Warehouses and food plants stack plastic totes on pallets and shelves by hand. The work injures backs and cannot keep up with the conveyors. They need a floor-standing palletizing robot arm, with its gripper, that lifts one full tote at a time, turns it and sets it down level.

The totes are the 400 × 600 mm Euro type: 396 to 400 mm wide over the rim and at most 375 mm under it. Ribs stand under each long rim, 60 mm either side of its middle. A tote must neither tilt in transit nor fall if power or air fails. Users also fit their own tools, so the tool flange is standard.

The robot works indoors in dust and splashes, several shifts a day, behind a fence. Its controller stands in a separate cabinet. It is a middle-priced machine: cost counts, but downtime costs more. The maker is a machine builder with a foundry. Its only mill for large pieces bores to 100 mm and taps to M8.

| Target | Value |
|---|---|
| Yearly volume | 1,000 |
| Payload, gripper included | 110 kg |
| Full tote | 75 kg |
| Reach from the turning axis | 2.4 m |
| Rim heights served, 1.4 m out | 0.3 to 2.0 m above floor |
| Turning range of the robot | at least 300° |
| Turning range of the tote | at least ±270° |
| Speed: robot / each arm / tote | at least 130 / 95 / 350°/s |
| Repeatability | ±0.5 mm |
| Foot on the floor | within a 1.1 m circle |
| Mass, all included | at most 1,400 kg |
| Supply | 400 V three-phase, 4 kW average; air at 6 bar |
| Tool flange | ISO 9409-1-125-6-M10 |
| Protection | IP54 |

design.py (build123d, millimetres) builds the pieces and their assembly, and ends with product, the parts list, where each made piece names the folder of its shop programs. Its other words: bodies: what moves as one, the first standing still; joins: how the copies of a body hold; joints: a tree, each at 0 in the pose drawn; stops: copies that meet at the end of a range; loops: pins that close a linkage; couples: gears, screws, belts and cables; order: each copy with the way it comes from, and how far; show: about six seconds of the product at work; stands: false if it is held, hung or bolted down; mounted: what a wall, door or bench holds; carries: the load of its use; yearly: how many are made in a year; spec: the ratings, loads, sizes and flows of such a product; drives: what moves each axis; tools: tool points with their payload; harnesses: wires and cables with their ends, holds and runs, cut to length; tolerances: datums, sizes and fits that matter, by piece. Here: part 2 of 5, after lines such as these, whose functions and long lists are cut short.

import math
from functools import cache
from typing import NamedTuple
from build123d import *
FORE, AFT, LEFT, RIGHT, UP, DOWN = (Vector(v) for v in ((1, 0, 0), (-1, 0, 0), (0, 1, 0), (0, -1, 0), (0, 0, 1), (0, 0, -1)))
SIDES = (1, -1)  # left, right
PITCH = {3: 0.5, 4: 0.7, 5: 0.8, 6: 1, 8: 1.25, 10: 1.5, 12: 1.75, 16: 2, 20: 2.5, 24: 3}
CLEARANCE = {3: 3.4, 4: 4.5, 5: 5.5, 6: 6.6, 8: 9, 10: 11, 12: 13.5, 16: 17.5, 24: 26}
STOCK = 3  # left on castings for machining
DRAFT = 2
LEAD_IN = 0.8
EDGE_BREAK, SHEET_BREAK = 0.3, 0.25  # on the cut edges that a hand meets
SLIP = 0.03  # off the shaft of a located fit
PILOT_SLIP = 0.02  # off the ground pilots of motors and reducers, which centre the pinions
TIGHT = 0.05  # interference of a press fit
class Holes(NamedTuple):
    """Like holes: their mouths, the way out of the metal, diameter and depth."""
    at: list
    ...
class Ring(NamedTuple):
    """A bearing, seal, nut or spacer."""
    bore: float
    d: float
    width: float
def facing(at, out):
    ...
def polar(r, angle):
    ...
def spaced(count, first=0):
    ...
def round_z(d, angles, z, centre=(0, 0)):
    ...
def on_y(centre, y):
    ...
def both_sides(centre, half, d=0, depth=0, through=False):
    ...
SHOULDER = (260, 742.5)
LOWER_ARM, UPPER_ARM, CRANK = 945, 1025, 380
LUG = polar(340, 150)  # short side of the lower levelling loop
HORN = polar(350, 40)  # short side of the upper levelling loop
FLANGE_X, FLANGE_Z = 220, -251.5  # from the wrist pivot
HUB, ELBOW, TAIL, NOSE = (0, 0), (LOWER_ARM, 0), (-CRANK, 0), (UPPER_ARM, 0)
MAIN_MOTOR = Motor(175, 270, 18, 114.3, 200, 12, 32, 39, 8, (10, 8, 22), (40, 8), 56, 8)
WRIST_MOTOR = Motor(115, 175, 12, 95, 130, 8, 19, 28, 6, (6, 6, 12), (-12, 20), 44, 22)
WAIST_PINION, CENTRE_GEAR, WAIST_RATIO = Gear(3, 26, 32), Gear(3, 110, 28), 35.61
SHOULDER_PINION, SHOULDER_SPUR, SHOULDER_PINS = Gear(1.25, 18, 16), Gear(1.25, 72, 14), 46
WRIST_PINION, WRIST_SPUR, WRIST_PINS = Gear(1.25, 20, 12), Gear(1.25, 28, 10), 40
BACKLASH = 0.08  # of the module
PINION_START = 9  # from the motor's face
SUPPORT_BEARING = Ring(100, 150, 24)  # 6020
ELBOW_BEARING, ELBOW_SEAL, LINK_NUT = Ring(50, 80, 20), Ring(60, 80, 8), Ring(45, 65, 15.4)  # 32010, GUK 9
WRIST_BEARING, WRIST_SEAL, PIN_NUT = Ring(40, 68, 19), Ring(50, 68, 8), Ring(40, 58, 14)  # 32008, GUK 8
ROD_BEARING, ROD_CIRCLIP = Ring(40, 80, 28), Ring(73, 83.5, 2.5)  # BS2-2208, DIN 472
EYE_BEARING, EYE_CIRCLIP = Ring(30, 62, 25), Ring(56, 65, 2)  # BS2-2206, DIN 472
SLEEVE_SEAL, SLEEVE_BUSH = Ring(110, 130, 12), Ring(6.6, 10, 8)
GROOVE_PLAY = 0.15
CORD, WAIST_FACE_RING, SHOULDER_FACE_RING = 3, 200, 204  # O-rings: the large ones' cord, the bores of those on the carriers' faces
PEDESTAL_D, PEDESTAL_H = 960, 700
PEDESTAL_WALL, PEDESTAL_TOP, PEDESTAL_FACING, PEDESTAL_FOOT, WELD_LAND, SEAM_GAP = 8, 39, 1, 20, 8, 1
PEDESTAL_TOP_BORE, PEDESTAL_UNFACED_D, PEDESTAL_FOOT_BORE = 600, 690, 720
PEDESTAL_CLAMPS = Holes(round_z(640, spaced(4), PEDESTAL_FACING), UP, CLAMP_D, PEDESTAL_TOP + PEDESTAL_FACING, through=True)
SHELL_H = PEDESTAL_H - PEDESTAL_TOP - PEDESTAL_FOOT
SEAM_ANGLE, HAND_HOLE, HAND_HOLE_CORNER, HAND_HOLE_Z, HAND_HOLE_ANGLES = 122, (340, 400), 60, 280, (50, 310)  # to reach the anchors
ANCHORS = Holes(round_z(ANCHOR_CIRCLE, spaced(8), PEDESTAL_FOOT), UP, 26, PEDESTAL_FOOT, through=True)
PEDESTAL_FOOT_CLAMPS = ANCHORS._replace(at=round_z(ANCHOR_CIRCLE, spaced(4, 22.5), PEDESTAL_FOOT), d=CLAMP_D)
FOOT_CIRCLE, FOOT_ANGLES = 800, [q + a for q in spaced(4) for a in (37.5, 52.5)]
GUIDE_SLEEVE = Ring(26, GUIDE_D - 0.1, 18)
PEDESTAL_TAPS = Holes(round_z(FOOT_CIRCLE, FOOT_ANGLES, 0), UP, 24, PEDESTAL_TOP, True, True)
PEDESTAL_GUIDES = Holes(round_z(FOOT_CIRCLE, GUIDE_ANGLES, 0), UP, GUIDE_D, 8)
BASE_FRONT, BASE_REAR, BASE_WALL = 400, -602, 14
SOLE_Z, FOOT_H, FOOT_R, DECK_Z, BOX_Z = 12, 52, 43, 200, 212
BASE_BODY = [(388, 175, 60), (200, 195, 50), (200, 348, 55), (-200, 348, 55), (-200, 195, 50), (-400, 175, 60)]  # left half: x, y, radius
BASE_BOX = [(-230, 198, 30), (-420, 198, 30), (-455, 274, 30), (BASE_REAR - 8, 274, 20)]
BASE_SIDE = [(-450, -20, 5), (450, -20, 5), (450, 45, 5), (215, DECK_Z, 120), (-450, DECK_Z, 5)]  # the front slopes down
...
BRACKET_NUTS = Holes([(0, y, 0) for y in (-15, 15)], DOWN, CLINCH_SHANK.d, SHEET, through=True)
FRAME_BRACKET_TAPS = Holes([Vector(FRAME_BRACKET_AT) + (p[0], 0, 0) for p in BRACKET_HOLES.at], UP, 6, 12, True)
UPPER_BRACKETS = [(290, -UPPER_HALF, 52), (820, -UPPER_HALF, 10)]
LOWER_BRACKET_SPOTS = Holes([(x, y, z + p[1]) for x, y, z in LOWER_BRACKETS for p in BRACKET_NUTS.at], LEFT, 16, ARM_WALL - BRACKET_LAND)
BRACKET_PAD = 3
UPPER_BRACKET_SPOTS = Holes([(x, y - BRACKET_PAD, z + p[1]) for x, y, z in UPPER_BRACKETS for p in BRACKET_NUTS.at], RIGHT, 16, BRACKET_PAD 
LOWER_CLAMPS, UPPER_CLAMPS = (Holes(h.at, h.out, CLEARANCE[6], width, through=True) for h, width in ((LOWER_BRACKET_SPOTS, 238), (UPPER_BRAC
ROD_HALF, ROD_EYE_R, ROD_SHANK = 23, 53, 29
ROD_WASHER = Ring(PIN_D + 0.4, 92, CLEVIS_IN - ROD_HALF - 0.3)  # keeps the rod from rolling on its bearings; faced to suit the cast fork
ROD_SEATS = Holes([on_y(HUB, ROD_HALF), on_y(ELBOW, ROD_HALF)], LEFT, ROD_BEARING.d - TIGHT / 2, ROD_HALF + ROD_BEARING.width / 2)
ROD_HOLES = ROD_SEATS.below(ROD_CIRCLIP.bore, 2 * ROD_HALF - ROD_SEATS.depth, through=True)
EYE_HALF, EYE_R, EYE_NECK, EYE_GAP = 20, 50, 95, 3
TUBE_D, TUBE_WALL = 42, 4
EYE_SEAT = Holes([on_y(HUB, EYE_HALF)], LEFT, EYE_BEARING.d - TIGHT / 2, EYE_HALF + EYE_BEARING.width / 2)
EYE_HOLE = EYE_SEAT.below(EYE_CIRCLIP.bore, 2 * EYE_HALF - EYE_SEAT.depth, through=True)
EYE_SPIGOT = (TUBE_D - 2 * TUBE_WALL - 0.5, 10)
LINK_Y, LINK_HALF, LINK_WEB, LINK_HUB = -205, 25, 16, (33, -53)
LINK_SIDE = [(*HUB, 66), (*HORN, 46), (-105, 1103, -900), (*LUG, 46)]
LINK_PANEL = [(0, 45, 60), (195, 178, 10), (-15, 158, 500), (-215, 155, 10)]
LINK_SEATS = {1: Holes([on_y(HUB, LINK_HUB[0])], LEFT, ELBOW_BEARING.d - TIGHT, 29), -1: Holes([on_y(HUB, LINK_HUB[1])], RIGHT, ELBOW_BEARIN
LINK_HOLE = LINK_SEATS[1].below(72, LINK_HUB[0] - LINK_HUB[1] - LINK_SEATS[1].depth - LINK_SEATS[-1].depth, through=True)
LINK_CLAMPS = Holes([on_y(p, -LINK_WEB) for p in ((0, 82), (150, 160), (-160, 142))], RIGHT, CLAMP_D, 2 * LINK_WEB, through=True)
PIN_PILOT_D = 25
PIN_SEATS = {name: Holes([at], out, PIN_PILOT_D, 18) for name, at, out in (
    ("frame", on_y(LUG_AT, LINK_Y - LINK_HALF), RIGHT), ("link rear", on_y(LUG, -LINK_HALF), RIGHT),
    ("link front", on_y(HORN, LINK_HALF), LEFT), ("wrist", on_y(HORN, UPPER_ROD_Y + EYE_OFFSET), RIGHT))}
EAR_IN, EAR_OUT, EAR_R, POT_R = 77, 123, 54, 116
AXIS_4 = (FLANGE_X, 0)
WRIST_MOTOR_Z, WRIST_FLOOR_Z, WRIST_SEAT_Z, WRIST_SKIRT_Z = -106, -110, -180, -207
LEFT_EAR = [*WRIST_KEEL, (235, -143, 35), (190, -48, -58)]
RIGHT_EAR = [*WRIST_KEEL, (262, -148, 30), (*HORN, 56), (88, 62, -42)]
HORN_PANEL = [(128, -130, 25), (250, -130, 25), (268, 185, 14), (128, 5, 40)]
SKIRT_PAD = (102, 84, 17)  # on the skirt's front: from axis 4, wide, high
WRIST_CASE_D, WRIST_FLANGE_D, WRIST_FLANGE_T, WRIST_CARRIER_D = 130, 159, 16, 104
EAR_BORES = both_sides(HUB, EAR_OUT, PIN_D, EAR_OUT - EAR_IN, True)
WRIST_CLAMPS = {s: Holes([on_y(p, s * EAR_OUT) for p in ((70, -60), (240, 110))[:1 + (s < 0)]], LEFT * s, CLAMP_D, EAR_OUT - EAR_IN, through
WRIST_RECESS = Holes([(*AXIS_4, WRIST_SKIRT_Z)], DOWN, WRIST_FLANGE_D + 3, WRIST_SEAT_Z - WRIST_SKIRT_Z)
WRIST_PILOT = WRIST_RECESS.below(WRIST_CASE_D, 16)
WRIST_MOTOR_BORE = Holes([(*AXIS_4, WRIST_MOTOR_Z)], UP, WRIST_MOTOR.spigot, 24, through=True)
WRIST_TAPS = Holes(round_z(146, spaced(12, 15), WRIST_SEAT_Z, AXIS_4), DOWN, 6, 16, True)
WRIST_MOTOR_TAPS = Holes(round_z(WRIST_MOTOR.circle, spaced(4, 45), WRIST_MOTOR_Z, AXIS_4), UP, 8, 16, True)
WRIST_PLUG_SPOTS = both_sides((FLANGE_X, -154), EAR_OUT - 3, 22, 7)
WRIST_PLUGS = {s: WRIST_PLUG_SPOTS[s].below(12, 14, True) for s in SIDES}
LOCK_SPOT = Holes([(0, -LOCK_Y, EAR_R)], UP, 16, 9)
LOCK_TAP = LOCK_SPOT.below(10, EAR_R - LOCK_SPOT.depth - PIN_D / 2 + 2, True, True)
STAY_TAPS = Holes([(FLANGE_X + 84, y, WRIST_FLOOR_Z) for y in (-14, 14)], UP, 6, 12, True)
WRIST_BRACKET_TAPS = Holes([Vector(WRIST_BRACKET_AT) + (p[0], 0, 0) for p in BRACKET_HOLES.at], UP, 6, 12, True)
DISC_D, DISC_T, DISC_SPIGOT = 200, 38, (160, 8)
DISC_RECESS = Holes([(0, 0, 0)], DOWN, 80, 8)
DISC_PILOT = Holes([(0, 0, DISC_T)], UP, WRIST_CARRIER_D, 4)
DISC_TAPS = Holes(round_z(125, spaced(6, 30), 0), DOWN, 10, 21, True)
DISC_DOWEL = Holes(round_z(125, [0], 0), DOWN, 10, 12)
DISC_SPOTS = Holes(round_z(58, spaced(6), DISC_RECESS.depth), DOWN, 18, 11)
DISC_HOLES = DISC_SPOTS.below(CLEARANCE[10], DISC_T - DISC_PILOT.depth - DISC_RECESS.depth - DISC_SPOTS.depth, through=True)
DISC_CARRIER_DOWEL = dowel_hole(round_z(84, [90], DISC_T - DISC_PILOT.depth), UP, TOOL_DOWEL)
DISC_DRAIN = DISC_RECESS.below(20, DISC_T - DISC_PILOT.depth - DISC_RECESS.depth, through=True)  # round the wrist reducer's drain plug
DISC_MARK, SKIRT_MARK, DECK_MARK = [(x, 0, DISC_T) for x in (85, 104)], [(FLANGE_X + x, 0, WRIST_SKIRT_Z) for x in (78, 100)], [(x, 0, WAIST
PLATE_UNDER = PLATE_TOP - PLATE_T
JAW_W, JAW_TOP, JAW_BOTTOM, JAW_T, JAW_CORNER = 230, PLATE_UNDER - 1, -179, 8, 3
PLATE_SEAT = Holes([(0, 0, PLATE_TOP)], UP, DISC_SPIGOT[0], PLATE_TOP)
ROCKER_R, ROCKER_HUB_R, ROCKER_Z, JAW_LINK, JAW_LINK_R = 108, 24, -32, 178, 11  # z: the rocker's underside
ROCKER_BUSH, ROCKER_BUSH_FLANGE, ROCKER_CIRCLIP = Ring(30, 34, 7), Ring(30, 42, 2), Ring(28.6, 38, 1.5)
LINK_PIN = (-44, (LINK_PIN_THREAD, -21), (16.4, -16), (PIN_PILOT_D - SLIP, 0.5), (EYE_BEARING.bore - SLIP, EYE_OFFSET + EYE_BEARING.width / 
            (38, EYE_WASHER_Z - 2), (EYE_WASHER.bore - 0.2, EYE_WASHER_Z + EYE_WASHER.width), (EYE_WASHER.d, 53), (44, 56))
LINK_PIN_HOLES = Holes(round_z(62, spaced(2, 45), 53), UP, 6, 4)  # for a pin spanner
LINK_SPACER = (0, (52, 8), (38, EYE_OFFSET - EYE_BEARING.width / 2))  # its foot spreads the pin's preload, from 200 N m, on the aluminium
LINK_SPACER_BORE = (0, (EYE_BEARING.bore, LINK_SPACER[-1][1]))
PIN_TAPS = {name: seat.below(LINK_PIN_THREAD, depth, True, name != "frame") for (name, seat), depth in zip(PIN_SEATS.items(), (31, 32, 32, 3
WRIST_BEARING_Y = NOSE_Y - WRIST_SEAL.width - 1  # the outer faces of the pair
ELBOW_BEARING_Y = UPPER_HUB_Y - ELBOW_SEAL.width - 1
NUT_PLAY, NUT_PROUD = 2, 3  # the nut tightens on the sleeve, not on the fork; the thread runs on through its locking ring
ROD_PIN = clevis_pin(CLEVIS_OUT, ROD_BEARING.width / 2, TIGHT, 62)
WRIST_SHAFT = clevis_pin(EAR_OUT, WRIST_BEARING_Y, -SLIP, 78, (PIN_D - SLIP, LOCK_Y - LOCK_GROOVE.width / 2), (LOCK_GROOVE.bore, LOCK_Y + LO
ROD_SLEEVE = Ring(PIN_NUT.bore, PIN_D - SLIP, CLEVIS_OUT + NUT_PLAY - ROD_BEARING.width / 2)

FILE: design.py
WRIST_SLEEVE = Ring(PIN_NUT.bore, PIN_D - SLIP, EAR_OUT + NUT_PLAY - WRIST_BEARING_Y)
# The shafts slide in their cones, so that a shim can be changed with bearings and seals in place
ELBOW_SHAFT = (ELBOW_BEARING_Y - ELBOW_BEARING.width - 1, (ELBOW_BEARING.bore - SLIP / 2, ELBOW_BEARING_Y), (ELBOW_SEAL.bore - SLIP, SHAFT_SEAT_Y), (SHAFT_FLANGE_D, SHAFT_SEAT_Y + SHAFT_FLANGE_T))
LINK_BEARING_Y = (-LINK_Y - LINK_HUB[0] + LINK_SEATS[1].depth - ELBOW_BEARING.width, -LINK_Y - LINK_HUB[1] - LINK_SEATS[-1].depth + ELBOW_BEARING.width)
LINK_SHAFT = (*ELBOW_SHAFT, (ELBOW_SEAL.bore - SLIP, LINK_BEARING_Y[0]), (ELBOW_BEARING.bore - SLIP, LINK_BEARING_Y[1] - 3), (LINK_NUT.bore - 2.4, LINK_BEARING_Y[1] + 1), (LINK_NUT.bore, LINK_BEARING_Y[1] + math.ceil(LINK_NUT.width) + NUT_PROUD))
SHAFT_SPOTS = Holes(round_z(SHAFT_CIRCLE, spaced(6), SHAFT_SEAT_Y + SHAFT_FLANGE_T), UP, 16, 9)
JACKING_TAPS = Holes(round_z(SHAFT_CIRCLE, spaced(2, 30), SHAFT_SEAT_Y + SHAFT_FLANGE_T), UP, 8, SHAFT_FLANGE_T, True, True)  # to draw the shaft
SHAFT_HOLES = SHAFT_SPOTS.below(CLEARANCE[8], SHAFT_FLANGE_T - SHAFT_SPOTS.depth, through=True)
STOP_PIN = (1 - STOP_SEAT.depth, (STOP_SEAT.d - SLIP, 0), (STOP_D, STOP_H))
STOP_PIN_BORE = (STOP_PIN[0], (CLEARANCE[10], 38), (18, STOP_H))
BUFFER_PIN = (-BUFFER_HOLES[1].depth - BUFFER.width, (BUFFER_HOLES[1].d + TIGHT, 0), (BUFFER_SPOTS[1].d - 0.4, 6))
# A steel tube holds the waist's oil, and carries the seal's hardened track; a plastic sleeve lines it for the harness
CENTRE_TUBE = (DECK_Z - FRAME_PAD_Z - 18, (SLEEVE_SEAL.bore - SLIP, SLEEVE_RING_Z - 0.7 * CORD), (SLEEVE_SEAL.bore - 1.6 * CORD, SLEEVE_RING_Z + 0.7 * CORD),
               (SLEEVE_SEAL.bore - SLIP, 0), (SLEEVE_FLANGE_D, TUBE_FLANGE_T))
SEAL_CONE = (104, 8.2)  # ISO 6194: the tube's nose and the length of its 20 degree cone, which opens the seal's lip
CENTRE_TUBE_BORE = (CENTRE_TUBE[0], (100, TUBE_FLANGE_T))
CENTRE_TUBE_HOLES = Holes([(x, y, TUBE_FLANGE_T) for x, y, _ in SLEEVE_TAPS.at], UP, CLEARANCE[6], TUBE_FLANGE_T, through=True)
CABLE_SLEEVE = (CENTRE_TUBE[0] - TUBE_FLANGE_T - 3, (CENTRE_TUBE_BORE[1][0] - 1, 0), (SLEEVE_FLANGE_D, SLEEVE_BUSH.width))
CABLE_SLEEVE_BORE = (CABLE_SLEEVE[0], (88, SLEEVE_BUSH.width))
SLEEVE_HOLES = Holes([(x, y, SLEEVE_BUSH.width) for x, y, _ in SLEEVE_TAPS.at], UP, SLEEVE_BUSH.d + 0.2, SLEEVE_BUSH.width, through=True)
# A second transit seal shuts the sleeve's mouth and turns with the frame; beside the wires it holds a swivel, which keeps the twist out of the air hose
MOUTH_Z = FRAME_PAD_Z + TUBE_FLANGE_T + SLEEVE_BUSH.width
MOUTH_SEAL, MOUTH_FLANGE = Ring(BUNDLE_D - 1, CABLE_SLEEVE_BORE[1][0] + 5, 16), Ring(BUNDLE_D - 1, 100, 4)
SWIVEL, SWIVEL_AT = Ring(5, 16, 44), (0, -29, MOUTH_Z - 32)
CIRCLIP_Z = ROCKER_Z - ROCKER_BUSH_FLANGE.width - 0.1
ROCKER_PIVOT = (CIRCLIP_Z - 5, (ROCKER_BUSH.bore - SLIP, CIRCLIP_Z - 1.6), (ROCKER_CIRCLIP.bore, CIRCLIP_Z), (ROCKER_BUSH.bore - SLIP, ROCKER_Z + JAW_T + 0.2),
                (44, PLATE_UNDER), (ROCKER_BUSH.bore - SLIP, -4), (ROCKER_BUSH.bore - 2.4, -0.5), (ROCKER_BUSH.bore, 7.5))
ROCKER_PIVOT_BORE = (ROCKER_PIVOT[0], (DISC_DRAIN.d, ROCKER_PIVOT[-1][1]))  # the way to the wrist reducer's drain plug
PIVOT_NUT = Ring(ROCKER_BUSH.bore, 45, 7)  # KM 6
PLATE_PIVOT = PLATE_SEAT.below(ROCKER_BUSH.bore, -PLATE_UNDER, through=True)
TOOL_DISC = (0, (DISC_SPIGOT[0] - PILOT_SLIP, DISC_SPIGOT[1]), (DISC_D, DISC_T))
PINIONS = {  # motor, teeth, blank; z = 0 on the motor's face
    "waist": (MAIN_MOTOR, WAIST_PINION, (PINION_START, (52, 43), (WAIST_PINION.tip_d, 43 + WAIST_PINION.width))),
    "shoulder": (MAIN_MOTOR, SHOULDER_PINION, (PINION_START, (48, 46), (19, 68), (SHOULDER_PINION.tip_d, 68 + SHOULDER_PINION.width))),
    "wrist": (WRIST_MOTOR, WRIST_PINION, (PINION_START, (32, 33), (21, 49), (WRIST_PINION.tip_d, 49 + WRIST_PINION.width)))}
CHIP_GROOVE = 4
SHAFT_BAND = 0.008  # plus or minus, on the diameters that are ground
GROUND = {"Rod pin": (ROD_PIN, PIN_D + TIGHT, PIN_NUT.bore - SLIP), "Wrist shaft": (WRIST_SHAFT, PIN_D - SLIP, PIN_NUT.bore - SLIP),
          "Elbow shaft": (ELBOW_SHAFT, ELBOW_BEARING.bore - SLIP / 2, ELBOW_SEAL.bore - SLIP),
          "Link shaft": (LINK_SHAFT, ELBOW_BEARING.bore - SLIP / 2, ELBOW_SEAL.bore - SLIP, ELBOW_BEARING.bore - SLIP),
          "Link pin": (LINK_PIN, PIN_PILOT_D - SLIP, EYE_BEARING.bore - SLIP), "Stop pin": (STOP_PIN, STOP_SEAT.d - SLIP), "Buffer pin": (BUFFER_PIN, BUFFER_HOLES[1].d + TIGHT),
          "Centre tube": (CENTRE_TUBE, SLEEVE_SEAL.bore - SLIP), "Rocker pivot": (ROCKER_PIVOT, ROCKER_BUSH.bore - SLIP)}


# ---- Sketches and features that many pieces share

def across(y=0):
    """The side view's plane at y; its normal points to the right."""
    return Plane.XZ.offset(-y)


def belt(circles, plane=Plane.XY, inset=0):
    """The face inside a line laid anticlockwise round circles (u, v, radius)."""
    wheels = [(Vector(u, v), r - inset) for u, v, r in circles]
    lines = []
    for (a, ra), (b, rb) in zip(wheels, wheels[1:] + wheels[:1]):
        normal = (b - a).normalized().rotate(Axis.Z, -math.degrees(math.acos((ra - rb) / (b - a).length)))
        lines.append((a + normal * ra, b + normal * rb))
    with BuildSketch(plane) as sketch:
        with BuildLine():
            for (start, end), (following, _) in zip(lines, lines[1:] + lines[:1]):
                Line(start, end)
                TangentArc(end, following, tangent=end - start)
        make_face()
    face = sketch.sketch.face()
    return face if face.normal_at().dot(plane.z_dir) > 0 else -face


def corners(points):
    """The circles that round an anticlockwise polygon's corners (u, v, radius)."""
    circles = []
    for before, (u, v, r), after in zip(points[-1:] + points[:-1], points, points[1:] + points[:1]):
        back, on = ((Vector(p[:2]) - Vector(u, v)).normalized() for p in (before, after))
        centre = Vector(u, v) + (back + on).normalized() * (r / math.sin(math.radians(back.get_angle(on)) / 2))
        circles.append((centre.X, centre.Y, math.copysign(r, on.cross(back).Z)))
    return circles


def whole(half):
    return half + [(u, -v, r) for u, v, r in reversed(half)]


def oblong(size, radius, centre=(0, 0)):
    return [(centre[0] + i * (size[0] / 2 - radius), centre[1] + j * (size[1] / 2 - radius), radius) for i, j in ((1, 1), (-1, 1), (-1, -1), (1, -1))]


def slab(circles, plane, ahead, behind=0, edge=0, draft=DRAFT, inset=0):
    """A cast body, drawn from its parting plane to one side or both, with rounded rims."""
    face = belt(circles, plane, inset)
    with BuildPart() as body:
        for outline, length in ((face, ahead), (-face, behind)):
            if length:
                extrude(outline, length, taper=draft)
                if edge:
                    fillet(body.faces().sort_by(Axis(plane.origin, outline.normal_at()))[-1].edges(), edge)
    return body.part


def sculpted(side, plan, edge, draft=DRAFT, wall=0, widest=0, reach=145):
    """A link with a side outline and a plan outline, its edges rounded; with a wall, the room inside."""
    outer = [(u, v, r if abs(r) > 5 else r + wall) for u, v, r in plan]
    with BuildPart() as body:
        add(slab(side, across(widest), reach, reach - widest, draft=draft, inset=wall))
        limit = extrude(belt(corners(outer), inset=wall), 300, both=True, mode=Mode.PRIVATE)
        add(limit, mode=Mode.INTERSECT)
        fillet(list(creases(body.part)), edge)
    return body.part


def creases(part):
    """The edges at which two faces meet at more than a draft's angle, with the faces' normals."""
    faces = {}
    for face in part.faces():
        for edge in face.edges():
            faces.setdefault(edge, []).append(face)
    normals = {e: [face.normal_at(e @ 0.5) for face in pair] for e, pair in faces.items() if len(pair) == 2}
    return {e: (a, b) for e, (a, b) in normals.items() if a.dot(b) < 0.95}


def inside_corners(part):
    return [e for e, (a, b) in creases(part).items() if part.solid().is_inside(e @ 0.5 + (a - b).normalized() * 0.2)]


def boss(at, out, d, height, mode=Mode.ADD, draft=4):
    """A cast cone whose small end, d across, lies at a point and faces out."""
    with Locations(facing(at, out).location):
        Cone(d / 2 + height * math.tan(math.radians(draft)), d / 2, height, align=(Align.CENTER, Align.CENTER, Align.MAX), mode=mode)


def pads(holes, d, height=8):
    """Cast pads round holes, with stock on their faces."""
    for p in holes.at:
        boss(Vector(p) + holes.out * STOCK, holes.out, d, height + STOCK)


def dimples(holes, depth=None):
    """The cast beginnings of bores, with stock on wall and floor."""
    height = depth or holes.depth
    for p in holes.at:
        boss(Vector(p) + holes.out * (STOCK - height), -holes.out, holes.d - 2 * STOCK - height * 0.14, height + 1, Mode.SUBTRACT)


def rod(at, out, d, length, mode=Mode.ADD):
    with Locations(facing(at, out).location):
        Cylinder(d / 2, length, align=(Align.CENTER, Align.CENTER, Align.MIN), mode=mode)


def face_off(holes, d):
    for p in holes.at:
        rod(p, holes.out, d, STOCK + 1, Mode.SUBTRACT)


def drill(*groups):
    """Plain and tapped holes; a blind thread's core hole runs three pitches on."""
    for holes in groups:
        with Locations(*holes.places()):
            Cylinder(holes.d / 2, holes.depth, align=(Align.CENTER, Align.CENTER, Align.MAX), mode=Mode.SUBTRACT)
            if holes.tapped and not holes.through:
                pitch = PITCH[holes.d]
                Cylinder(round(holes.d - pitch, 1) / 2, holes.depth + 3 * pitch, align=(Align.CENTER, Align.CENTER, Align.MAX), mode=Mode.SUBTRACT)


def bore(*groups):
    """Seats, each with its lead-in."""
    drill(*groups)
    for holes in groups:
        with Locations(*holes.places()):
            Cone(holes.d / 2, holes.d / 2 + LEAD_IN, LEAD_IN, align=(Align.CENTER, Align.CENTER, Align.MAX), mode=Mode.SUBTRACT)


def zero_mark(ends):
    """A groove along x, in a level face."""
    middle = (Vector(ends[0]) + ends[1]) / 2
    extrude(belt([(x, y, ZERO_MARK / 2) for x, y, _ in ends], Plane.XY.offset(middle.Z)), ZERO_MARK, both=True, mode=Mode.SUBTRACT)


def groove_for(seats, bearing, circlip):
    """The circlip's groove just outside a bearing."""
    width = circlip.width + GROOVE_PLAY
    return Holes([Vector(p) - seats.out * (seats.depth - bearing.width - width) for p in seats.at], seats.out, circlip.d, width)


def section(points, plane=Plane.XZ):
    with BuildSketch(plane) as sketch:
        with BuildLine():
            Polyline(*points, close=True)
        make_face()
    return sketch.sketch.face()


def contour(steps, inside=False):
    """The (radius, z) points of a stepped shaft or bore, chamfered where a step stands free by enough."""
    way, z, points = -1 if inside else 1, steps[0], []
    radii = [None, *(d / 2 for d, _ in steps[1:]), None]
    for before, (d, end), after in zip(radii, steps[1:], radii[2:]):
        r = d / 2
        first, last = (other is None or way * (r - other) > LEAD_IN for other in (before, after))
        points += [(r - way * LEAD_IN, z), (r, z + LEAD_IN)] if first and not relieved(steps, z, inside) else [(r, z)]
        points += [(r, end - LEAD_IN), (r - way * LEAD_IN, end)] if last and not relieved(steps, end, inside) else [(r, end)]
        z = end
    return points


def coned(steps, cone):
    """A shaft's contour with a long cone in place of its first chamfer."""
    return [(cone[0] / 2, steps[0]), (steps[1][0] / 2, steps[0] + cone[1]), *contour(steps)[2:]]


def spans(steps):
    """A turned piece's steps: diameter, from, to."""
    return [(d, start, end) for (_, start), (d, end) in zip([(0, steps[0]), *steps[1:]], steps[1:])]


def reliefs(steps):
    """A shaft's thread reliefs: diameter, from, to."""
    return [(b[0], a[1], b[1]) for a, b, c in zip(steps[1:], steps[2:], steps[3:]) if b[0] < min(a[0], c[0])]


def relieved(steps, z, inside):
    return steps[0] < z < steps[-1][1] if inside else any(z in ends for _, *ends in reliefs(steps))


def turned(steps, hollow=None):
    """The half section of a turned piece."""
    inner = contour(hollow, True) if hollow else [(0, steps[0]), (0, steps[-1][1])]
    return section(contour(steps) + inner[::-1])


def ring_steps(ring):
    return (0, (ring.d, ring.width)), (0, (ring.bore, ring.width))


def teeth(gear, z):
    """The outline of an involute gear, 20 degrees, with a tooth on +x."""
    pitch_r = gear.module * gear.teeth / 2
    base_r, root_r, tip_r = pitch_r * math.cos(math.radians(20)), pitch_r - 1.25 * gear.module, gear.tip_d / 2

    def half_angle(r):
        involute = [math.tan(a) - a for a in (math.radians(20), math.acos(min(base_r / r, 1)))]
        return math.degrees((math.pi / 2 - BACKLASH) / gear.teeth + involute[0] - involute[1])

    foot_r = max(base_r, root_r)
    radii = (foot_r, (foot_r + tip_r) / 2, tip_r)
    with BuildSketch(Plane.XY.offset(z)) as sketch:
        edges = []
        for a in spaced(gear.teeth):
            rise, fall = ([polar(r, a + s * half_angle(r)) for r in radii] for s in (-1, 1))
            roots = [polar(root_r, a + t) for t in (-half_angle(root_r), half_angle(root_r), 180 / gear.teeth, 360 / gear.teeth - half_angle(root_r))]
            edges += [Edge.make_three_point_arc(*p) for p in (rise, (rise[2], polar(tip_r, a), fall[2]), fall[::-1], roots[1:])]
            if foot_r > root_r:
                edges += [Edge.make_line(roots[0], rise[0]), Edge.make_line(fall[0], roots[1])]
        make_face(edges)
    return sketch.sketch.face()


def folded(line, thickness, plane, radius=0):
    """The section of sheet bent along a middle line; the inside radius is one thickness unless given."""
    with BuildSketch(plane) as sketch:
        with BuildLine():
            FilletPolyline(*line, radius=(radius or thickness) + thickness / 2)
        trace(line_width=thickness)
    return sketch.sketch


# ---- Base

def base_body(wall=0, deck=0, edge=22):
    """The steep-sided middle of the base, scooped out over the four feet; with a wall and a deck, the room inside."""
    with BuildPart() as body:
        add(slab(corners(whole(BASE_BODY)), Plane.XY.offset(SOLE_Z + wall), DECK_Z, draft=BASE_TAPER, inset=wall * 1.2))
        extrude(belt(corners([(x, min(z - wall, DECK_Z - deck), r) for x, z, r in BASE_SIDE]), across()), 400, both=True, mode=Mode.INTERSECT)
        fillet([e for e in creases(body.part) if e.center().Z > SOLE_Z + wall + 1], edge)
    return body.part


def base_rib():
    """The flat rib down the middle of the front."""
    with BuildPart() as rib:
        add(slab(oblong(BASE_RIB, 12, (BASE_RIB_X, 0)), Plane.XY.offset(FOOT_H), DECK_Z))
        extrude(belt(corners([(x, z + BASE_RIB_H, r) for x, z, r in BASE_SIDE]), across()), BASE_RIB[1], both=True, mode=Mode.INTERSECT)
    return rib.part


@cache
def base_skin():
    feet = [(*polar(FOOT_CIRCLE / 2, a), FOOT_R) for a in FOOT_ANGLES]
    sole = Plane.XY.offset(SOLE_Z)
    with BuildPart() as skin:
        add(slab([(BASE_FRONT - 500, 0, 500), *feet], sole, FOOT_H - SOLE_Z, edge=8))
        add(base_body())
        add(slab(corners(whole(BASE_BOX)), sole, BOX_Z - SOLE_Z, edge=8, draft=1.2))
        boss(Vector(STOP_SEAT.at[0]) + UP * STOCK, UP, 76, 70, draft=20)
        fillet(inside_corners(skin.part), 10)
        add(base_rib())
        add(slab(oblong((LID[0] + 4, LID[1] + 4), 14, (LID_X, 0)), Plane.XY.offset(BOX_Z - 1), LID_Z + STOCK - BOX_Z + 1))
        for pair in zip(feet[::2], feet[1::2]):
            add(slab(pair, sole, 0, SOLE_Z + STOCK, inset=2))
        boss((0, 0, BELLY_Z - STOCK), DOWN, BELLY_D_OUT, SOLE_Z - BELLY_Z + STOCK)
        pads(WAIST_SEAT, 350, 30)
        pads(BASE_EYES, LIFTING_BOSS_D, 10)
        dimples(STOP_SEAT)
        split(bisect_by=Plane.YZ.offset(BASE_REAR - STOCK))
    return skin.part


@cache
def base_core():
    with BuildPart() as core:
        add(base_body(BASE_WALL, DECK_WALL, DECK_BLEND))
        tunnel = [(-150, 140, 25), (-262, BASE_BOX[0][1], 25), *BASE_BOX[1:3], (BASE_REAR + 6, BASE_BOX[3][1], 25)]
        add(slab(corners(whole(tunnel)), Plane.XY.offset(SOLE_Z + BASE_WALL), BOX_Z - SOLE_Z - 2 * BASE_WALL - 4, draft=1.2, inset=BASE_WALL))
        boss((0, 0, DECK_UNDERSIDE), DOWN, 290, 20, Mode.SUBTRACT, draft=75)
        boss((-STOP_R + 30, 0, DECK_UNDERSIDE + 15), DOWN, 300, 30, Mode.SUBTRACT, draft=30)
        boss(EARTH_BOSS.at[0], UP, EARTH_BOSS.d - 4, 8, Mode.SUBTRACT, draft=30)
        boss((0, 0, -50), DOWN, BELLY_D - 6, 85, draft=DRAFT)
        with BuildSketch(facing(BULKHEAD.at[0], FORE)):
            Rectangle(COVER[0], 2 * BOX_Z)
            Circle(BULKHEAD.d / 2, mode=Mode.SUBTRACT)
        extrude(amount=BULKHEAD.depth, mode=Mode.SUBTRACT)
        boss((0, 0, DECK_Z + 50), UP, SLEEVE_SEAL.bore + 5, 100, draft=DRAFT)
        add(slab(oblong(TOP_WINDOW, WINDOW_CORNER, (LID_X, 0)), Plane.XY.offset(BOX_Z - 40), 90))
        extrude(belt(oblong(REAR_WINDOW, WINDOW_CORNER, (0, BOX_MID)), Plane.YZ.offset(BASE_REAR - 30)), 70)
    return core.part


def make_base():
    with BuildPart() as base:
        add(base_skin())
        add(base_core(), mode=Mode.SUBTRACT)
        split(bisect_by=Plane.XY)
        split(bisect_by=Plane.YZ.offset(BASE_REAR))
        rod((0, 0, BELLY_Z), DOWN, BELLY_D_OUT + 10, STOCK + 1, Mode.SUBTRACT)
        extrude(belt(oblong((LID[0] + 10, LID[1] + 10), 5, (LID_X, 0)), Plane.XY.offset(LID_Z)), STOCK + 1, mode=Mode.SUBTRACT)
        face_off(WAIST_SEAT, 360)
        face_off(STOP_SEAT, 90)
        face_off(BASE_EYES, LIFTING_BOSS_D + 4)
        bore(WAIST_SEAT, SLEEVE_SEAL_SEAT, STOP_SEAT, FOOT_GUIDES)
        drill(FOOT_SPOTS, FOOT_HOLES, DECK_SPOTS, DECK_HOLES, STOP_TAP, LID_TAPS, REAR_TAPS, BELLY_TAPS, BASE_CLAMPS, EARTH_TAP)
        drill(DECK_DOWEL, DECK_DRAIN_SPOT, DECK_DRAIN, OIL_OUTLET, EARTH_BOSS, BASE_EYES)
        zero_mark(DECK_MARK)
    return base.part


# ---- Turning frame

def cheek(outline, s):
    """Half of the frame, flaring out of the round gear housing."""
    with BuildPart() as half:
        add(slab(outline, across(), CHEEK_OUT * (s < 0), CHEEK_OUT * (s > 0), CHEEK_EDGE))
        revolve(section([(0, CHEEK_ROOT_Z), (DRUM_R - 10, CHEEK_ROOT_Z), (520, 530), (520, 1100), (0, 1100)]), Axis.Z, mode=Mode.INTERSECT)
        fillet([e for e in creases(half.part) if CHEEK_ROOT_Z + 1 < (e @ 0.5).Z < 470 and abs((e @ 0.5).Y) > 1], CHEEK_EDGE / 2)
    return half.part

@cache
def frame_skin():
    with BuildPart() as skin:
        add(cheek(LEFT_CHEEK, 1))
        add(cheek(RIGHT_CHEEK, -1))
        drum = [(-9, FRAME_FOOT_Z - STOCK, 1), (DRUM_R + 2, FRAME_FOOT_Z - STOCK, 1), (DRUM_R + 2, 362, 6), (DRUM_R - 6, 372, 6), (DRUM_R - 8, FRAME_DECK_Z, 18), (-9, FRAME_DECK_Z, 1)]
        revolve(belt(corners(drum), Plane.XZ).split(Plane.YZ), Axis.Z)
        add(slab(oblong(*MOTOR_PAD, WAIST_MOTOR_AT), Plane.XY.offset(FRAME_PAD_Z + STOCK), 0, 98, edge=20))
        add(slab(corners([(STOP_R - 35, 290, 10), (STOP_R + 25, 290, 10), (STOP_R + 25, 425, 5), (STOP_R - 60, 425, 5)]), across(), 24, 24, edge=4))  # meets the stop pin
        pads(SLEEVE_SEAT, 150)
        pads(FRAME_PLUGS, 26)
        boss(Vector(FRAME_BRACKET_AT) + UP * STOCK, UP, 84, 12)
        pads(PIN_SEATS["frame"], 56, 20)
        pads(CHEEK_PAD_TAPS, 18)
        pads(CHEEK_FEET, 24)
        pads(CHEEK_EYES, LIFTING_BOSS_D - 6, 64)
        pads(DECK_EYE, LIFTING_BOSS_D, 24)
        _, y, z = SYNC_TAPS.at[0]
        add(slab(oblong(SYNC_PAD, 6, (0, z)), across(y + 20), 20, edge=2))
        for s in SIDES:
            boss(on_y(SHOULDER, s * (CASE_FLANGE_Y + STOCK)), RIGHT * s, CASE_FLANGE_D - 8, 25, Mode.SUBTRACT)
    return skin.part


@cache
def frame_cores():
    """The room between the cheeks, and the gear room."""
    with BuildPart() as middle:
        gap = [(-CHEEK_IN, FRAME_DECK_Z, 20), (CHEEK_IN, FRAME_DECK_Z, 20), (CHEEK_IN, 1100, 5), (-CHEEK_IN, 1100, 5)]
        extrude(belt(corners(gap), Plane.YZ.offset(-150)), 700)
        extrude(belt(oblong((260, 2 * CHEEK_IN), 40, (STOP_R + 160, 0)), Plane.XY.offset(380)), 120)
        x, _, z = FLOOR_DRAIN.at[0]
        add(slab(oblong(FLOOR_WELL, 20, (x, 0)), Plane.XY.offset(FRAME_DECK_Z + 1), 0, FRAME_DECK_Z + 1 - z, edge=10))
        add(slab(corners([(-125, 390, 20), (510, 390, 20), (510, 1010, 60), (-125, 1010, 60)]), across(), 150, 150), mode=Mode.INTERSECT)
        add(slab(oblong(*MOTOR_PAD, WAIST_MOTOR_AT), Plane.XY.offset(FRAME_PAD_Z + STOCK), 0, 20), mode=Mode.SUBTRACT)
        for at, d in ((SLEEVE_SEAT.at[0], 150), (FRAME_PLUGS.at[0], 26), (FRAME_PLUGS.at[1], 26), (FRAME_BRACKET_AT, 84)):
            boss(Vector(at) + UP * STOCK, UP, d, 11, Mode.SUBTRACT)
        for s in SIDES:
            for outline, depth in ((CHEEK_RELIEFS[s], 24), (CHEEK_POCKETS[s], CHEEK_POCKET_Y - CHEEK_IN + 2)):
                add(slab(outline, across(s * (CHEEK_IN - 2)), depth * (s < 0), depth * (s > 0), edge=6))
            for x, _, z in BUFFER_SPOTS[s].at:
                boss((x, s * CHEEK_IN, z), RIGHT * s, 2 * BUFFER_HOLES[s].d, 23, Mode.SUBTRACT)
            add(slab(corners(CHEEK_WELL), across(s * (CHEEK_POCKET_Y - 17)), 14, 14, edge=6))
            boss(on_y(SHOULDER, s * (CASE_FLANGE_Y + STOCK + 10)), LEFT * s, CHEEK_CORED_D - 1, 80, draft=1)
    with BuildPart() as gears:
        boss((0, 0, GEAR_ROOM_Z), UP, WAIST_BODY_D + 6, GEAR_ROOM_Z - FRAME_FOOT_Z - WAIST_PILOT.depth, draft=1)
        rod((0, 0, FRAME_FOOT_Z - 40), UP, WAIST_BODY_D - 2 * STOCK, 80)
        rod((0, 0, GEAR_ROOM_Z - 1), UP, SLEEVE_CORED_D, SLEEVE_SEAT.depth + STOCK + 1)
        add(slab(oblong(*PINION_ROOM, WAIST_MOTOR_AT), Plane.XY.offset(GEAR_ROOM_Z), 0, GEAR_ROOM_Z - PINION_ROOM_Z, edge=10))
        rod((*WAIST_MOTOR_AT, GEAR_ROOM_Z - 1), UP, 100, SLEEVE_SEAT.depth + STOCK + 1)
    return middle.part, gears.part


def cheek_notches():
    """The recess in the front of each cheek's rim."""
    high, wide, deep, angle = CHEEK_NOTCH
    with BuildPart() as notches:
        for s in SIDES:
            x, z = polar(CHEEK_R - 6 - deep, angle)
            floor = Plane((SHOULDER[0] + x, s * (CHEEK_IN + 36), SHOULDER[1] + z), x_dir=LEFT, z_dir=(x, 0, z))
            extrude(belt(oblong((wide, high), 13), floor), deep + 15)
    return notches.part


def make_frame():
    with BuildPart() as frame:
        add(frame_skin())
        for room in (*frame_cores(), cheek_notches()):
            add(room, mode=Mode.SUBTRACT)
        face_off(WAIST_PILOT, 2 * DRUM_R + 10)
        extrude(belt(oblong((186, 186), 26, WAIST_MOTOR_AT), Plane.XY.offset(FRAME_PAD_Z)), STOCK + 1, mode=Mode.SUBTRACT)
        face_off(SLEEVE_SEAT, 154)
        face_off(FRAME_PLUGS, 30)
        rod(FRAME_BRACKET_AT, UP, 88, STOCK + 1, Mode.SUBTRACT)
        face_off(PIN_SEATS["frame"], 70)
        face_off(CHEEK_PAD_TAPS, 30)
        face_off(CHEEK_FEET, 30)
        for eyes in (CHEEK_EYES, DECK_EYE):
            face_off(eyes, LIFTING_BOSS_D + 4)
        drill(CHEEK_EYES, DECK_EYE, SYNC_TAPS)
        bore(WAIST_PILOT, WAIST_MOTOR_SEAT, SLEEVE_SEAT, PIN_SEATS["frame"])
        drill(WAIST_TAPS, WAIST_MOTOR_TAPS, SLEEVE_TAPS, FRAME_PLUGS, FRAME_BRACKET_TAPS, PIN_TAPS["frame"], FLOOR_DRAIN, CHEEK_PAD_TAPS)
        for s in SIDES:
            drill(CHEEK_RECESS[s], CHEEK_TAPS[s], BUFFER_SPOTS[s], BUFFER_HOLES[s], CABLE_HOLES[s], CHEEK_CLAMPS[s], CHEEK_GAUGES[s])
            bore(CHEEK_PILOT[s])
    return frame.part


@cache
def gearbox_cover_casting():
    with BuildPart() as casting:
        revolve(belt(corners([(CASE_D / 2 - STOCK, -STOCK, 1), (COVER_R, -STOCK, 1), (COVER_R - 1, 16, 10), (COVER_TOP_R, COVER_H + STOCK, 2),
                              (52, COVER_H + STOCK, 1), (53, 54, 3), (80, 52, 12), (108, COVER_PILOT.depth - STOCK, 3), (CASE_D / 2 - STOCK - 1, COVER_PILOT.depth - STOCK, 3)]), Plane.XZ), Axis.Z)
        split(bisect_by=Plane((0, COVER_FLAT, 0), z_dir=(0, *polar(1, DRAFT))), keep=Keep.BOTTOM)
    return casting.part


def make_gearbox_cover():
    with BuildPart() as cover:
        add(gearbox_cover_casting())
        split(bisect_by=Plane.XY)
        face_off(COVER_MOTOR_SEAT, 2 * COVER_R)
        bore(COVER_PILOT, COVER_MOTOR_SEAT)
        drill(COVER_SPOTS, COVER_HOLES, COVER_MOTOR_TAPS, COVER_PLUGS, Holes(COVER_PLUGS.at, UP, OIL_WAY_D, COVER_H - COVER_PILOT.depth))
    return cover.part


# ---- Lower arm

def stop_noses():
    """Lugs on the hub, whose flanks meet the buffers squarely."""
    inner, outer = ARM_NOSE_Y
    return [slab([(*polar(r, a), NOSE_R) for r in (HUB_R - 30, BUFFER_CIRCLE / 2)], across(inner), 0, outer - inner, edge=4) for a in ARM_NOSES]


@cache
def lower_arm_skin():
    with BuildPart() as skin:
        add(sculpted(LOWER_SIDE, LOWER_PLAN, 14, draft=3))
        pads(ARM_PILOT, 232, 12)
        pads(SUPPORT_SEAT, 190)
        for s in SIDES:
            pads(FORK_BORES[s], SHAFT_FLANGE_D + 2)
        fillet(inside_corners(skin.part), 2.5)
        add(stop_noses())
        length, half = ELBOW_BUFFER[0] + 10, ELBOW_BUFFER[1] / 2 + 4
        for x, _, z in BACK_PADS.at:
            add(slab(oblong((length, 40), 6, (x, z + STOCK - 20)), across(), half, half, edge=4, draft=1.2))
    return skin.part


@cache
def lower_arm_core():
    with BuildPart() as core:
        add(sculpted(LOWER_SIDE, LOWER_PLAN, 6, draft=3, wall=ARM_WALL))
        extrude(belt(corners(ROOM_PLAN)), 200, both=True, mode=Mode.INTERSECT)
        extrude(belt(corners(ROOM_SIDE), across()), 200, both=True, mode=Mode.INTERSECT)
        extrude(belt(oblong(ARM_WINDOW, 26, ARM_WINDOW_AT), Plane.YZ.offset(BOX_END - 20)), 80)
        add(slab(corners([(-175, -175, 30), (165, -175, 30), (165, 175, 30), (-175, 175, 30)]), across(), -HUB_GAP[0], HUB_GAP[1], edge=HUB_GAP_CORNER))
        add(slab(corners([(FORK_ROOT[0], -135, 45), (LOWER_ARM + 125, -135, 45), (LOWER_ARM + 125, 125, 45), (FORK_ROOT[1], 125, 45)]), across(), FORK_IN, FORK_IN, edge=FORK_CORNER))
        boss((0, HUB_GAP[1] + HUB_DISH.depth, 0), LEFT, HUB_DISH.d - 8, HUB_DISH.depth + 1, draft=10)
        boss((0, -115, 0), RIGHT, 134, 80, draft=DRAFT)
        rod((*BACK_HOLE, 0), UP, BACK_HOLE_D, 115)
        for s in SIDES:
            boss(on_y(ELBOW, s * (FORK_OUT + 25)), LEFT * s, 48, 75, draft=DRAFT)
    return core.part


def make_lower_arm():
    with BuildPart() as arm:
        add(lower_arm_skin())
        add(lower_arm_core(), mode=Mode.SUBTRACT)
        face_off(ARM_PILOT, 245)
        face_off(SUPPORT_SEAT, 200)
        bore(ARM_PILOT, SUPPORT_SEAT)
        for x, y, z in BACK_PADS.at:
            extrude(belt(oblong((ELBOW_BUFFER[0] + 20, ELBOW_BUFFER[1] + 30), 10, (x, y)), Plane.XY.offset(z)), STOCK + 1, mode=Mode.SUBTRACT)
        drill(ARM_TAPS, ARM_DOWEL, ARM_GAUGE, BACK_TAPS, LOWER_BRACKET_SPOTS, LOWER_CLAMPS)
        for s in SIDES:
            face_off(FORK_BORES[s], 125)
            bore(FORK_BORES[s])
            drill(FORK_TAPS[s])
    return arm.part


# ---- Crank and parallel rod

def clevis_slot(way, half=CLEVIS_IN, wall=0):
    """Room for the parallel rod's eye, and for its shank, which folds to one side."""
    circles = [(*TAIL, ROD_EYE_R + 7), (-220, 72, 48), (-440, 80, 50), (-450, -40, 40)]
    return slab([(u, way * v, r) for u, v, r in circles][::way], across(), half, half, edge=4, inset=-wall)


@cache
def crank_casting():
    with BuildPart() as casting:
        add(sculpted(CRANK_SIDE, CRANK_PLAN, 9, draft=1.2, widest=-HUB_FACE_Y - 5, reach=70))
        pads(CRANK_PILOT, 234)
        boss((0, SUPPORT_Y - SUPPORT_FLOAT + STOCK, 0), LEFT, 118, 12)
        boss((0, SUPPORT_Y + SUPPORT_BEARING.width + STOCK, 0), LEFT, SUPPORT_BEARING.bore + 2 * STOCK, 30, draft=DRAFT)
        for s in SIDES:
            pads(CLEVIS_FACES[s], 68)
        fillet(inside_corners(casting.part), 2.5)
        add(sculpted(GUSSET_SIDE, GUSSET_PLAN, 9, draft=1.2, widest=-HUB_FACE_Y - 5, reach=70))
        add(slab(NECK_POCKET, across(-HUB_FACE_Y), 0, 110, edge=14, draft=3), mode=Mode.SUBTRACT)
        boss((0, -118, 0), RIGHT, 62, 66, Mode.SUBTRACT)
        add(clevis_slot(1), mode=Mode.SUBTRACT)
    return casting.part


def make_crank():
    with BuildPart() as crank:
        add(crank_casting())
        face_off(CRANK_PILOT, 245)
        rod((0, SUPPORT_Y - SUPPORT_FLOAT, 0), LEFT, 130, 40, Mode.SUBTRACT)
        with Locations(*SUPPORT_SPIGOT.places()):
            Cylinder(SUPPORT_SPIGOT.d / 2, SUPPORT_SPIGOT.depth, align=(Align.CENTER, Align.CENTER, Align.MAX))
        chamfer(crank.edges(Select.LAST).filter_by(GeomType.CIRCLE).sort_by(Axis.Y)[-1], LEAD_IN)
        boss((0, -118, 0), RIGHT, 62, 66, Mode.SUBTRACT)
        for s in SIDES:
            face_off(CLEVIS_FACES[s], 72)
        bore(CRANK_PILOT, *CLEVIS_FACES.values())
        drill(CRANK_TAPS, CRANK_DOWEL, CRANK_GAUGE)
    return crank.part


@cache
def parallel_rod_casting():
    neck, blend = 125, 240
    side = [(*HUB, ROD_EYE_R), (neck, -ROD_SHANK - blend, -blend), (LOWER_ARM - neck, -ROD_SHANK - blend, -blend),
            (*ELBOW, ROD_EYE_R), (LOWER_ARM - neck, ROD_SHANK + blend, -blend), (neck, ROD_SHANK + blend, -blend)]
    with BuildPart() as casting:
        add(slab(side, across(), ROD_HALF - 2, ROD_HALF - 2, edge=9))
        for centre in (HUB, ELBOW):
            for s in SIDES:
                pads(both_sides(centre, ROD_HALF)[s], 96, 12)
                boss(on_y(centre, 0), RIGHT * s, ROD_HOLES.d - 25, ROD_HALF + STOCK, Mode.SUBTRACT)
    return casting.part


def make_parallel_rod():
    with BuildPart() as bar:
        add(parallel_rod_casting())
        split(bisect_by=across(ROD_HALF))
        split(bisect_by=across(-ROD_HALF), keep=Keep.BOTTOM)
        for s in SIDES:
            split(bisect_by=Plane((0, 0, s * ROD_EYE_FLAT), z_dir=DOWN * s))
        bore(ROD_SEATS)
        drill(ROD_HOLES, groove_for(ROD_SEATS, ROD_BEARING, ROD_CIRCLIP))
    return bar.part


# ---- Upper arm

@cache
def upper_arm_skin():
    with BuildPart() as skin:
        add(sculpted(UPPER_SIDE, whole(UPPER_PLAN), 13, draft=2.5, reach=80))
        for s in SIDES:
            pads(ELBOW_SEATS[s], 108)
            pads(NOSE_SEATS[s], 84)
            pads(CLEVIS_FACES[s], 68, 10)
        for x, y, z in UPPER_BRACKETS:
            add(slab([(x, z + p[1], 13) for p in BRACKET_NUTS.at], across(y + 1), BRACKET_PAD + 1, draft=10))
        fillet(inside_corners(skin.part), 2.5)
        for s in SIDES:
            dimples(ELBOW_SEATS[s])
            dimples(NOSE_SEATS[s])
    return skin.part


@cache
def upper_arm_core():
    with BuildPart() as core:
        add(sculpted(UPPER_SIDE, whole(UPPER_PLAN), 5, draft=2.5, wall=UPPER_WALL, reach=80))
        extrude(belt(corners(whole(UPPER_ROOM_PLAN))), 200, both=True, mode=Mode.INTERSECT)
        extrude(belt(corners(UPPER_ROOM_SIDE), across()), 200, both=True, mode=Mode.INTERSECT)
        add(clevis_slot(-1, 80, 12), mode=Mode.SUBTRACT)
        for s in SIDES:
            boss(on_y(HUB, s * WAY_HALF), RIGHT * s, 104, 40, Mode.SUBTRACT, draft=10)
        for window in (ELBOW_WINDOW, NOSE_WINDOW):
            add(slab(corners(window), across(), WAY_HALF, WAY_HALF, edge=UPPER_WINDOW_END))
        rod((540, 0, 0), DOWN, 50, 85)  # holds the long core
    return core.part


def make_upper_arm():
    with BuildPart() as arm:
        add(upper_arm_skin())
        add(upper_arm_core(), mode=Mode.SUBTRACT)
        add(clevis_slot(-1), mode=Mode.SUBTRACT)
        for s in SIDES:
            face_off(ELBOW_SEATS[s], 116)
            face_off(NOSE_SEATS[s], 92)
            face_off(CLEVIS_FACES[s], 72)
            bore(ELBOW_SEATS[s], NOSE_SEATS[s])
            drill(ELBOW_RELIEFS[s], NOSE_RELIEFS[s], NOSE_SEAL_SEATS[s], NOSE_HOLES[s])
        bore(*CLEVIS_FACES.values())
        drill(UPPER_BRACKET_SPOTS, UPPER_CLAMPS)
    return arm.part


# ---- Levelling linkage

@cache
def elbow_link_casting():
    with BuildPart() as casting:
        add(slab(LINK_SIDE, across(), LINK_WEB, LINK_WEB, edge=7))
        for s in SIDES:
            for centre, name in ((LUG, "link rear"), (HORN, "link front")):
                height = LINK_HALF + STOCK * (PIN_SEATS[name].out.Y == s)
                boss(on_y(centre, s * height), LEFT * s, 68, height)
        fillet(inside_corners(casting.part), 4)
        for s in SIDES:
            add(slab(corners(LINK_PANEL), across(s * (LINK_WEB + 1)), 9 * (s > 0), 9 * (s < 0), edge=4, draft=20), mode=Mode.SUBTRACT)
            pads(LINK_SEATS[s], 108, abs(LINK_SEATS[s].at[0][1]))
            boss(on_y(HUB, 0), RIGHT * s, LINK_HOLE.d - 18, 59, Mode.SUBTRACT)
    return casting.part


def make_elbow_link():
    with BuildPart() as link:
        add(elbow_link_casting())
        for s in SIDES:
            face_off(LINK_SEATS[s], 120)
            bore(LINK_SEATS[s])
        drill(LINK_HOLE, LINK_CLAMPS)
        for name in ("link rear", "link front"):
            face_off(PIN_SEATS[name], 80)
            bore(PIN_SEATS[name])
            drill(PIN_TAPS[name])
    return link.part


@cache
def rod_eye_casting():
    with BuildPart() as casting:
        for s in SIDES:
            boss(on_y(HUB, s * (EYE_HALF + STOCK)), LEFT * s, 2 * EYE_R - 4, EYE_HALF + STOCK)
        fillet(casting.faces().filter_by(Axis.Y).edges(), 8)
        neck = [(30, 0), (30, 17), (EYE_R + 2, 17), (EYE_NECK - 20, TUBE_D / 2 + 1), (EYE_NECK + EYE_SPIGOT[1] + 2, TUBE_D / 2 + 1), (EYE_NECK + EYE_SPIGOT[1] + 3, 0)]
        revolve(section(neck), Axis.X)
        for s in SIDES:
            boss(on_y(HUB, 0), RIGHT * s, EYE_HOLE.d - 8, EYE_HALF + STOCK, Mode.SUBTRACT)
    return casting.part


def make_rod_eye():
    with BuildPart() as eye:
        add(rod_eye_casting())
        for s in SIDES:
            face_off(both_sides(HUB, EYE_HALF)[s], 2 * EYE_R)
        rod((EYE_NECK, 0, 0), FORE, 60, 20, Mode.SUBTRACT)
        rod((EYE_NECK, 0, 0), FORE, *EYE_SPIGOT)
        bore(EYE_SEAT)
        drill(EYE_HOLE, groove_for(EYE_SEAT, EYE_BEARING, EYE_CIRCLIP))
    return eye.part


def rod_tube(between_eyes):
    with BuildPart() as tube:
        with BuildSketch(Plane.YZ.offset(EYE_NECK)):
            Circle(TUBE_D / 2)
            Circle(TUBE_D / 2 - TUBE_WALL, mode=Mode.SUBTRACT)
        extrude(amount=between_eyes - 2 * EYE_NECK)
    return tube.part


def make_lower_rod_tube():
    return rod_tube(LOWER_ARM)


def make_upper_rod_tube():
    return rod_tube(UPPER_ARM)


# ---- Wrist housing

@cache
def wrist_housing_skin():
    with BuildPart() as skin:
        add(slab(LEFT_EAR, across(), 0, EAR_OUT - 3, edge=11))
        add(slab(RIGHT_EAR, across(), EAR_OUT - 3, 0, edge=11))
        add(slab(corners(HORN_PANEL), across(2 - EAR_OUT), 0, 9, edge=5, draft=35), mode=Mode.SUBTRACT)
        pot = [(-9, WRIST_SKIRT_Z - STOCK, 1), (94, WRIST_SKIRT_Z - STOCK, 1), (96, WRIST_SEAT_Z - 2, 3), (POT_R - 6, WRIST_SEAT_Z, 6), (POT_R - 6, WRIST_FLOOR_Z, 8), (-9, WRIST_FLOOR_Z, 1)]
        with Locations((*AXIS_4, 0)):
            add(revolve(belt(corners(pot), Plane.XZ).split(Plane.YZ), Axis.Z, mode=Mode.PRIVATE))
        for s in SIDES:
            pads(EAR_BORES[s], 80, 10)
        pads(PIN_SEATS["wrist"], 88, 24)
        front, wide, high = SKIRT_PAD
        add(slab(oblong((wide, high), 4, (0, WRIST_SEAT_Z - 4 - high / 2)), Plane.YZ.offset(FLANGE_X + front - 20), 20, edge=2))
    return skin.part


@cache
def wrist_housing_cores():
    """The room between the ears, and the gear room."""
    with BuildPart() as middle:
        add(slab(corners([(-90, -150, 15), (45, -150, 15), (85, WRIST_FLOOR_Z, 15), (380, WRIST_FLOOR_Z, 15), (380, 320, 40), (-90, 320, 40)]), across(), EAR_IN, EAR_IN, edge=6, draft=0))
    with BuildPart() as gears:
        room = (WRIST_SKIRT_Z - 40, (WRIST_RECESS.d - 2 * STOCK, WRIST_SEAT_Z - STOCK), (WRIST_CASE_D - 2 * STOCK, WRIST_SEAT_Z + 34), (104, WRIST_MOTOR_Z - WRIST_MOTOR_BORE.depth), (WRIST_MOTOR.spigot - 2 * STOCK, WRIST_MOTOR_Z + STOCK + 1))
        with Locations((*AXIS_4, 0)):
            add(revolve(turned(room), Axis.Z, mode=Mode.PRIVATE))
    return middle.part, gears.part


def wrist_motor_pad():
    return slab(oblong((118, 118), 14, AXIS_4), Plane.XY.offset(WRIST_FLOOR_Z - 1), WRIST_MOTOR_Z + STOCK - WRIST_FLOOR_Z + 1)

def make_wrist_housing():
    middle, gears = wrist_housing_cores()
    with BuildPart() as housing:
        add(wrist_housing_skin())
        add(middle, mode=Mode.SUBTRACT)
        add(wrist_motor_pad())
        add(gears, mode=Mode.SUBTRACT)
        extrude(belt(oblong((122, 122), 14, AXIS_4), Plane.XY.offset(WRIST_MOTOR_Z)), STOCK + 1, mode=Mode.SUBTRACT)
        for s in SIDES:
            face_off(EAR_BORES[s], 90)
            bore(EAR_BORES[s])
            drill(WRIST_PLUG_SPOTS[s], WRIST_PLUGS[s], Holes(WRIST_PLUGS[s].at, LEFT * s, OIL_WAY_D, 60), WRIST_CLAMPS[s])
        face_off(PIN_SEATS["wrist"], 100)
        face_off(WRIST_RECESS, 200)
        drill(WRIST_RECESS)
        bore(PIN_SEATS["wrist"], WRIST_PILOT, WRIST_MOTOR_BORE)
        drill(PIN_TAPS["wrist"], WRIST_TAPS, WRIST_MOTOR_TAPS, LOCK_SPOT, LOCK_TAP, STAY_TAPS, WRIST_BRACKET_TAPS)
        zero_mark(SKIRT_MARK)
    return housing.part


# ---- Pedestal

def hand_hole():
    """Cut in the flat sheet, so that its edges point at the axis once the shell is rolled; they are broken inside and outside."""
    inner, outer = PEDESTAL_D / 2 - PEDESTAL_WALL, PEDESTAL_D / 2

    def outline(r, flare, flat=False):
        edges = belt(oblong(HAND_HOLE, HAND_HOLE_CORNER, (0, HAND_HOLE_Z)), inset=-flare).outer_wire().order_edges()
        rolled = [[(2 * p.X / (inner + outer), p.Y) for p in edge.positions([k / 6 for k in range(7)])] for edge in edges]
        return Wire([Edge.make_spline([(r, r * math.tan(a), z) if flat else (r * math.cos(a), r * math.sin(a), z) for a, z in points]) for points in rolled])

    mouth = EDGE_BREAK + 1
    return Solid.make_loft([outline(0.8 * inner, mouth, True), outline(inner - 1, mouth), outline(inner + EDGE_BREAK, 0),
                            outline(outer - EDGE_BREAK, 0), outline(outer + 1, mouth), outline(1.1 * outer, mouth, True)], ruled=True)


def make_pedestal_shell():
    with BuildPart() as shell:
        with BuildSketch():
            Circle(PEDESTAL_D / 2)
            Circle(PEDESTAL_D / 2 - PEDESTAL_WALL, mode=Mode.SUBTRACT)
            with Locations((PEDESTAL_D / 2, 0)):
                Rectangle(4 * PEDESTAL_WALL, SEAM_GAP, mode=Mode.SUBTRACT)
        extrude(amount=SHELL_H)
        chamfer(list(creases(shell.part)), SHEET_BREAK)
        with Locations(*(Rot(0, 0, a) for a in HAND_HOLE_ANGLES)):
            add(hand_hole(), mode=Mode.SUBTRACT)
    return shell.part


def make_pedestal_foot():
    with BuildPart() as foot:
        with BuildSketch():
            Circle(PEDESTAL_D / 2 + WELD_LAND)
            Circle(PEDESTAL_FOOT_BORE / 2, mode=Mode.SUBTRACT)
        extrude(amount=PEDESTAL_FOOT)
        chamfer(foot.edges().group_by(Axis.Z)[-1], EDGE_BREAK)
        drill(ANCHORS, PEDESTAL_FOOT_CLAMPS)
    return foot.part


def make_pedestal_top():
    with BuildPart() as top:
        with BuildSketch():
            Circle(PEDESTAL_D / 2)
        extrude(amount=-PEDESTAL_TOP)
        chamfer(top.edges().filter_by(GeomType.CIRCLE), EDGE_BREAK)
        rod((0, 0, 0), UP, PEDESTAL_UNFACED_D, PEDESTAL_FACING)
        drill(Holes([(0, 0, PEDESTAL_FACING)], UP, PEDESTAL_TOP_BORE, PEDESTAL_TOP + PEDESTAL_FACING), PEDESTAL_TAPS, PEDESTAL_CLAMPS)
        bore(PEDESTAL_GUIDES)
    return top.part


# ---- Turned pieces

def revolved(steps, hollow=None):
    with BuildPart() as piece:
        revolve(turned(steps, hollow), Axis.Z)
    return piece.part


def make_guide_sleeve():
    return revolved(*ring_steps(GUIDE_SLEEVE))


def make_stop_pin():
    return revolved(STOP_PIN, STOP_PIN_BORE)


def make_rod_pin():
    return revolved(ROD_PIN)


def make_rod_sleeve():
    return revolved(*ring_steps(ROD_SLEEVE))


def make_rod_washer():
    return revolved(*ring_steps(ROD_WASHER))


def make_wrist_shaft():
    return revolved(WRIST_SHAFT)


def make_wrist_sleeve():
    return revolved(*ring_steps(WRIST_SLEEVE))


def make_link_spacer():
    return revolved(LINK_SPACER, LINK_SPACER_BORE)


def make_buffer_pin():
    return revolved(BUFFER_PIN)


def make_link_pin():
    with BuildPart() as pin:
        revolve(turned(LINK_PIN), Axis.Z)
        drill(LINK_PIN_HOLES)
    return pin.part


def make_elbow_shaft():
    with BuildPart() as shaft:
        revolve(turned(ELBOW_SHAFT), Axis.Z)
        drill(SHAFT_SPOTS, SHAFT_HOLES, JACKING_TAPS)
    return shaft.part


def make_link_shaft():
    with BuildPart() as shaft:
        revolve(turned(LINK_SHAFT), Axis.Z)
        drill(SHAFT_SPOTS, SHAFT_HOLES, JACKING_TAPS)
    return shaft.part


def make_centre_tube():
    with BuildPart() as piece:
        revolve(section(coned(CENTRE_TUBE, SEAL_CONE) + contour(CENTRE_TUBE_BORE, True)[::-1]), Axis.Z)
        drill(CENTRE_TUBE_HOLES)
    return piece.part


def make_cable_sleeve():
    with BuildPart() as sleeve:
        revolve(turned(CABLE_SLEEVE, CABLE_SLEEVE_BORE), Axis.Z)
        drill(SLEEVE_HOLES)
    return sleeve.part


def make_tool_flange():
    with BuildPart() as disc:
        revolve(turned(TOOL_DISC), Axis.Z)
        bore(DISC_RECESS, DISC_PILOT)
        drill(DISC_TAPS, DISC_DOWEL, DISC_SPOTS, DISC_HOLES, DISC_CARRIER_DOWEL, DISC_DRAIN)
        zero_mark(DISC_MARK)
    return disc.part


def keyway_top(motor):
    return motor.shaft / 2 + {10: 3.3, 6: 2.8}[motor.key[0]]  # DIN 6885


def pinion_bore(motor, blank):
    return blank[0], (motor.shaft, motor.shaft_length), (CLEARANCE[motor.shaft_screw], blank[-1][1])


def pinion(motor, gear, blank):
    """Keyed on the motor's shaft, and drawn against its end by one screw."""
    with BuildPart() as piece:
        revolve(turned(blank), Axis.Z)
        split(bisect_by=Plane.XY.offset(blank[-2][1]), keep=Keep.BOTTOM)
        extrude(teeth(gear, blank[-2][1]), gear.width, dir=UP)
        revolve(turned((*blank[:-1], (gear.tip_d + 0.02, blank[-1][1])), pinion_bore(motor, blank)), Axis.Z, mode=Mode.INTERSECT)
        rod((0, 0, motor.shaft_length), DOWN, 2 * keyway_top(motor) + 0.4, CHIP_GROOVE, Mode.SUBTRACT)
        with BuildSketch():
            Rectangle(keyway_top(motor), motor.key[0], align=(Align.MIN, Align.CENTER))
        extrude(amount=motor.shaft_length - 1, mode=Mode.SUBTRACT)
    return piece.part
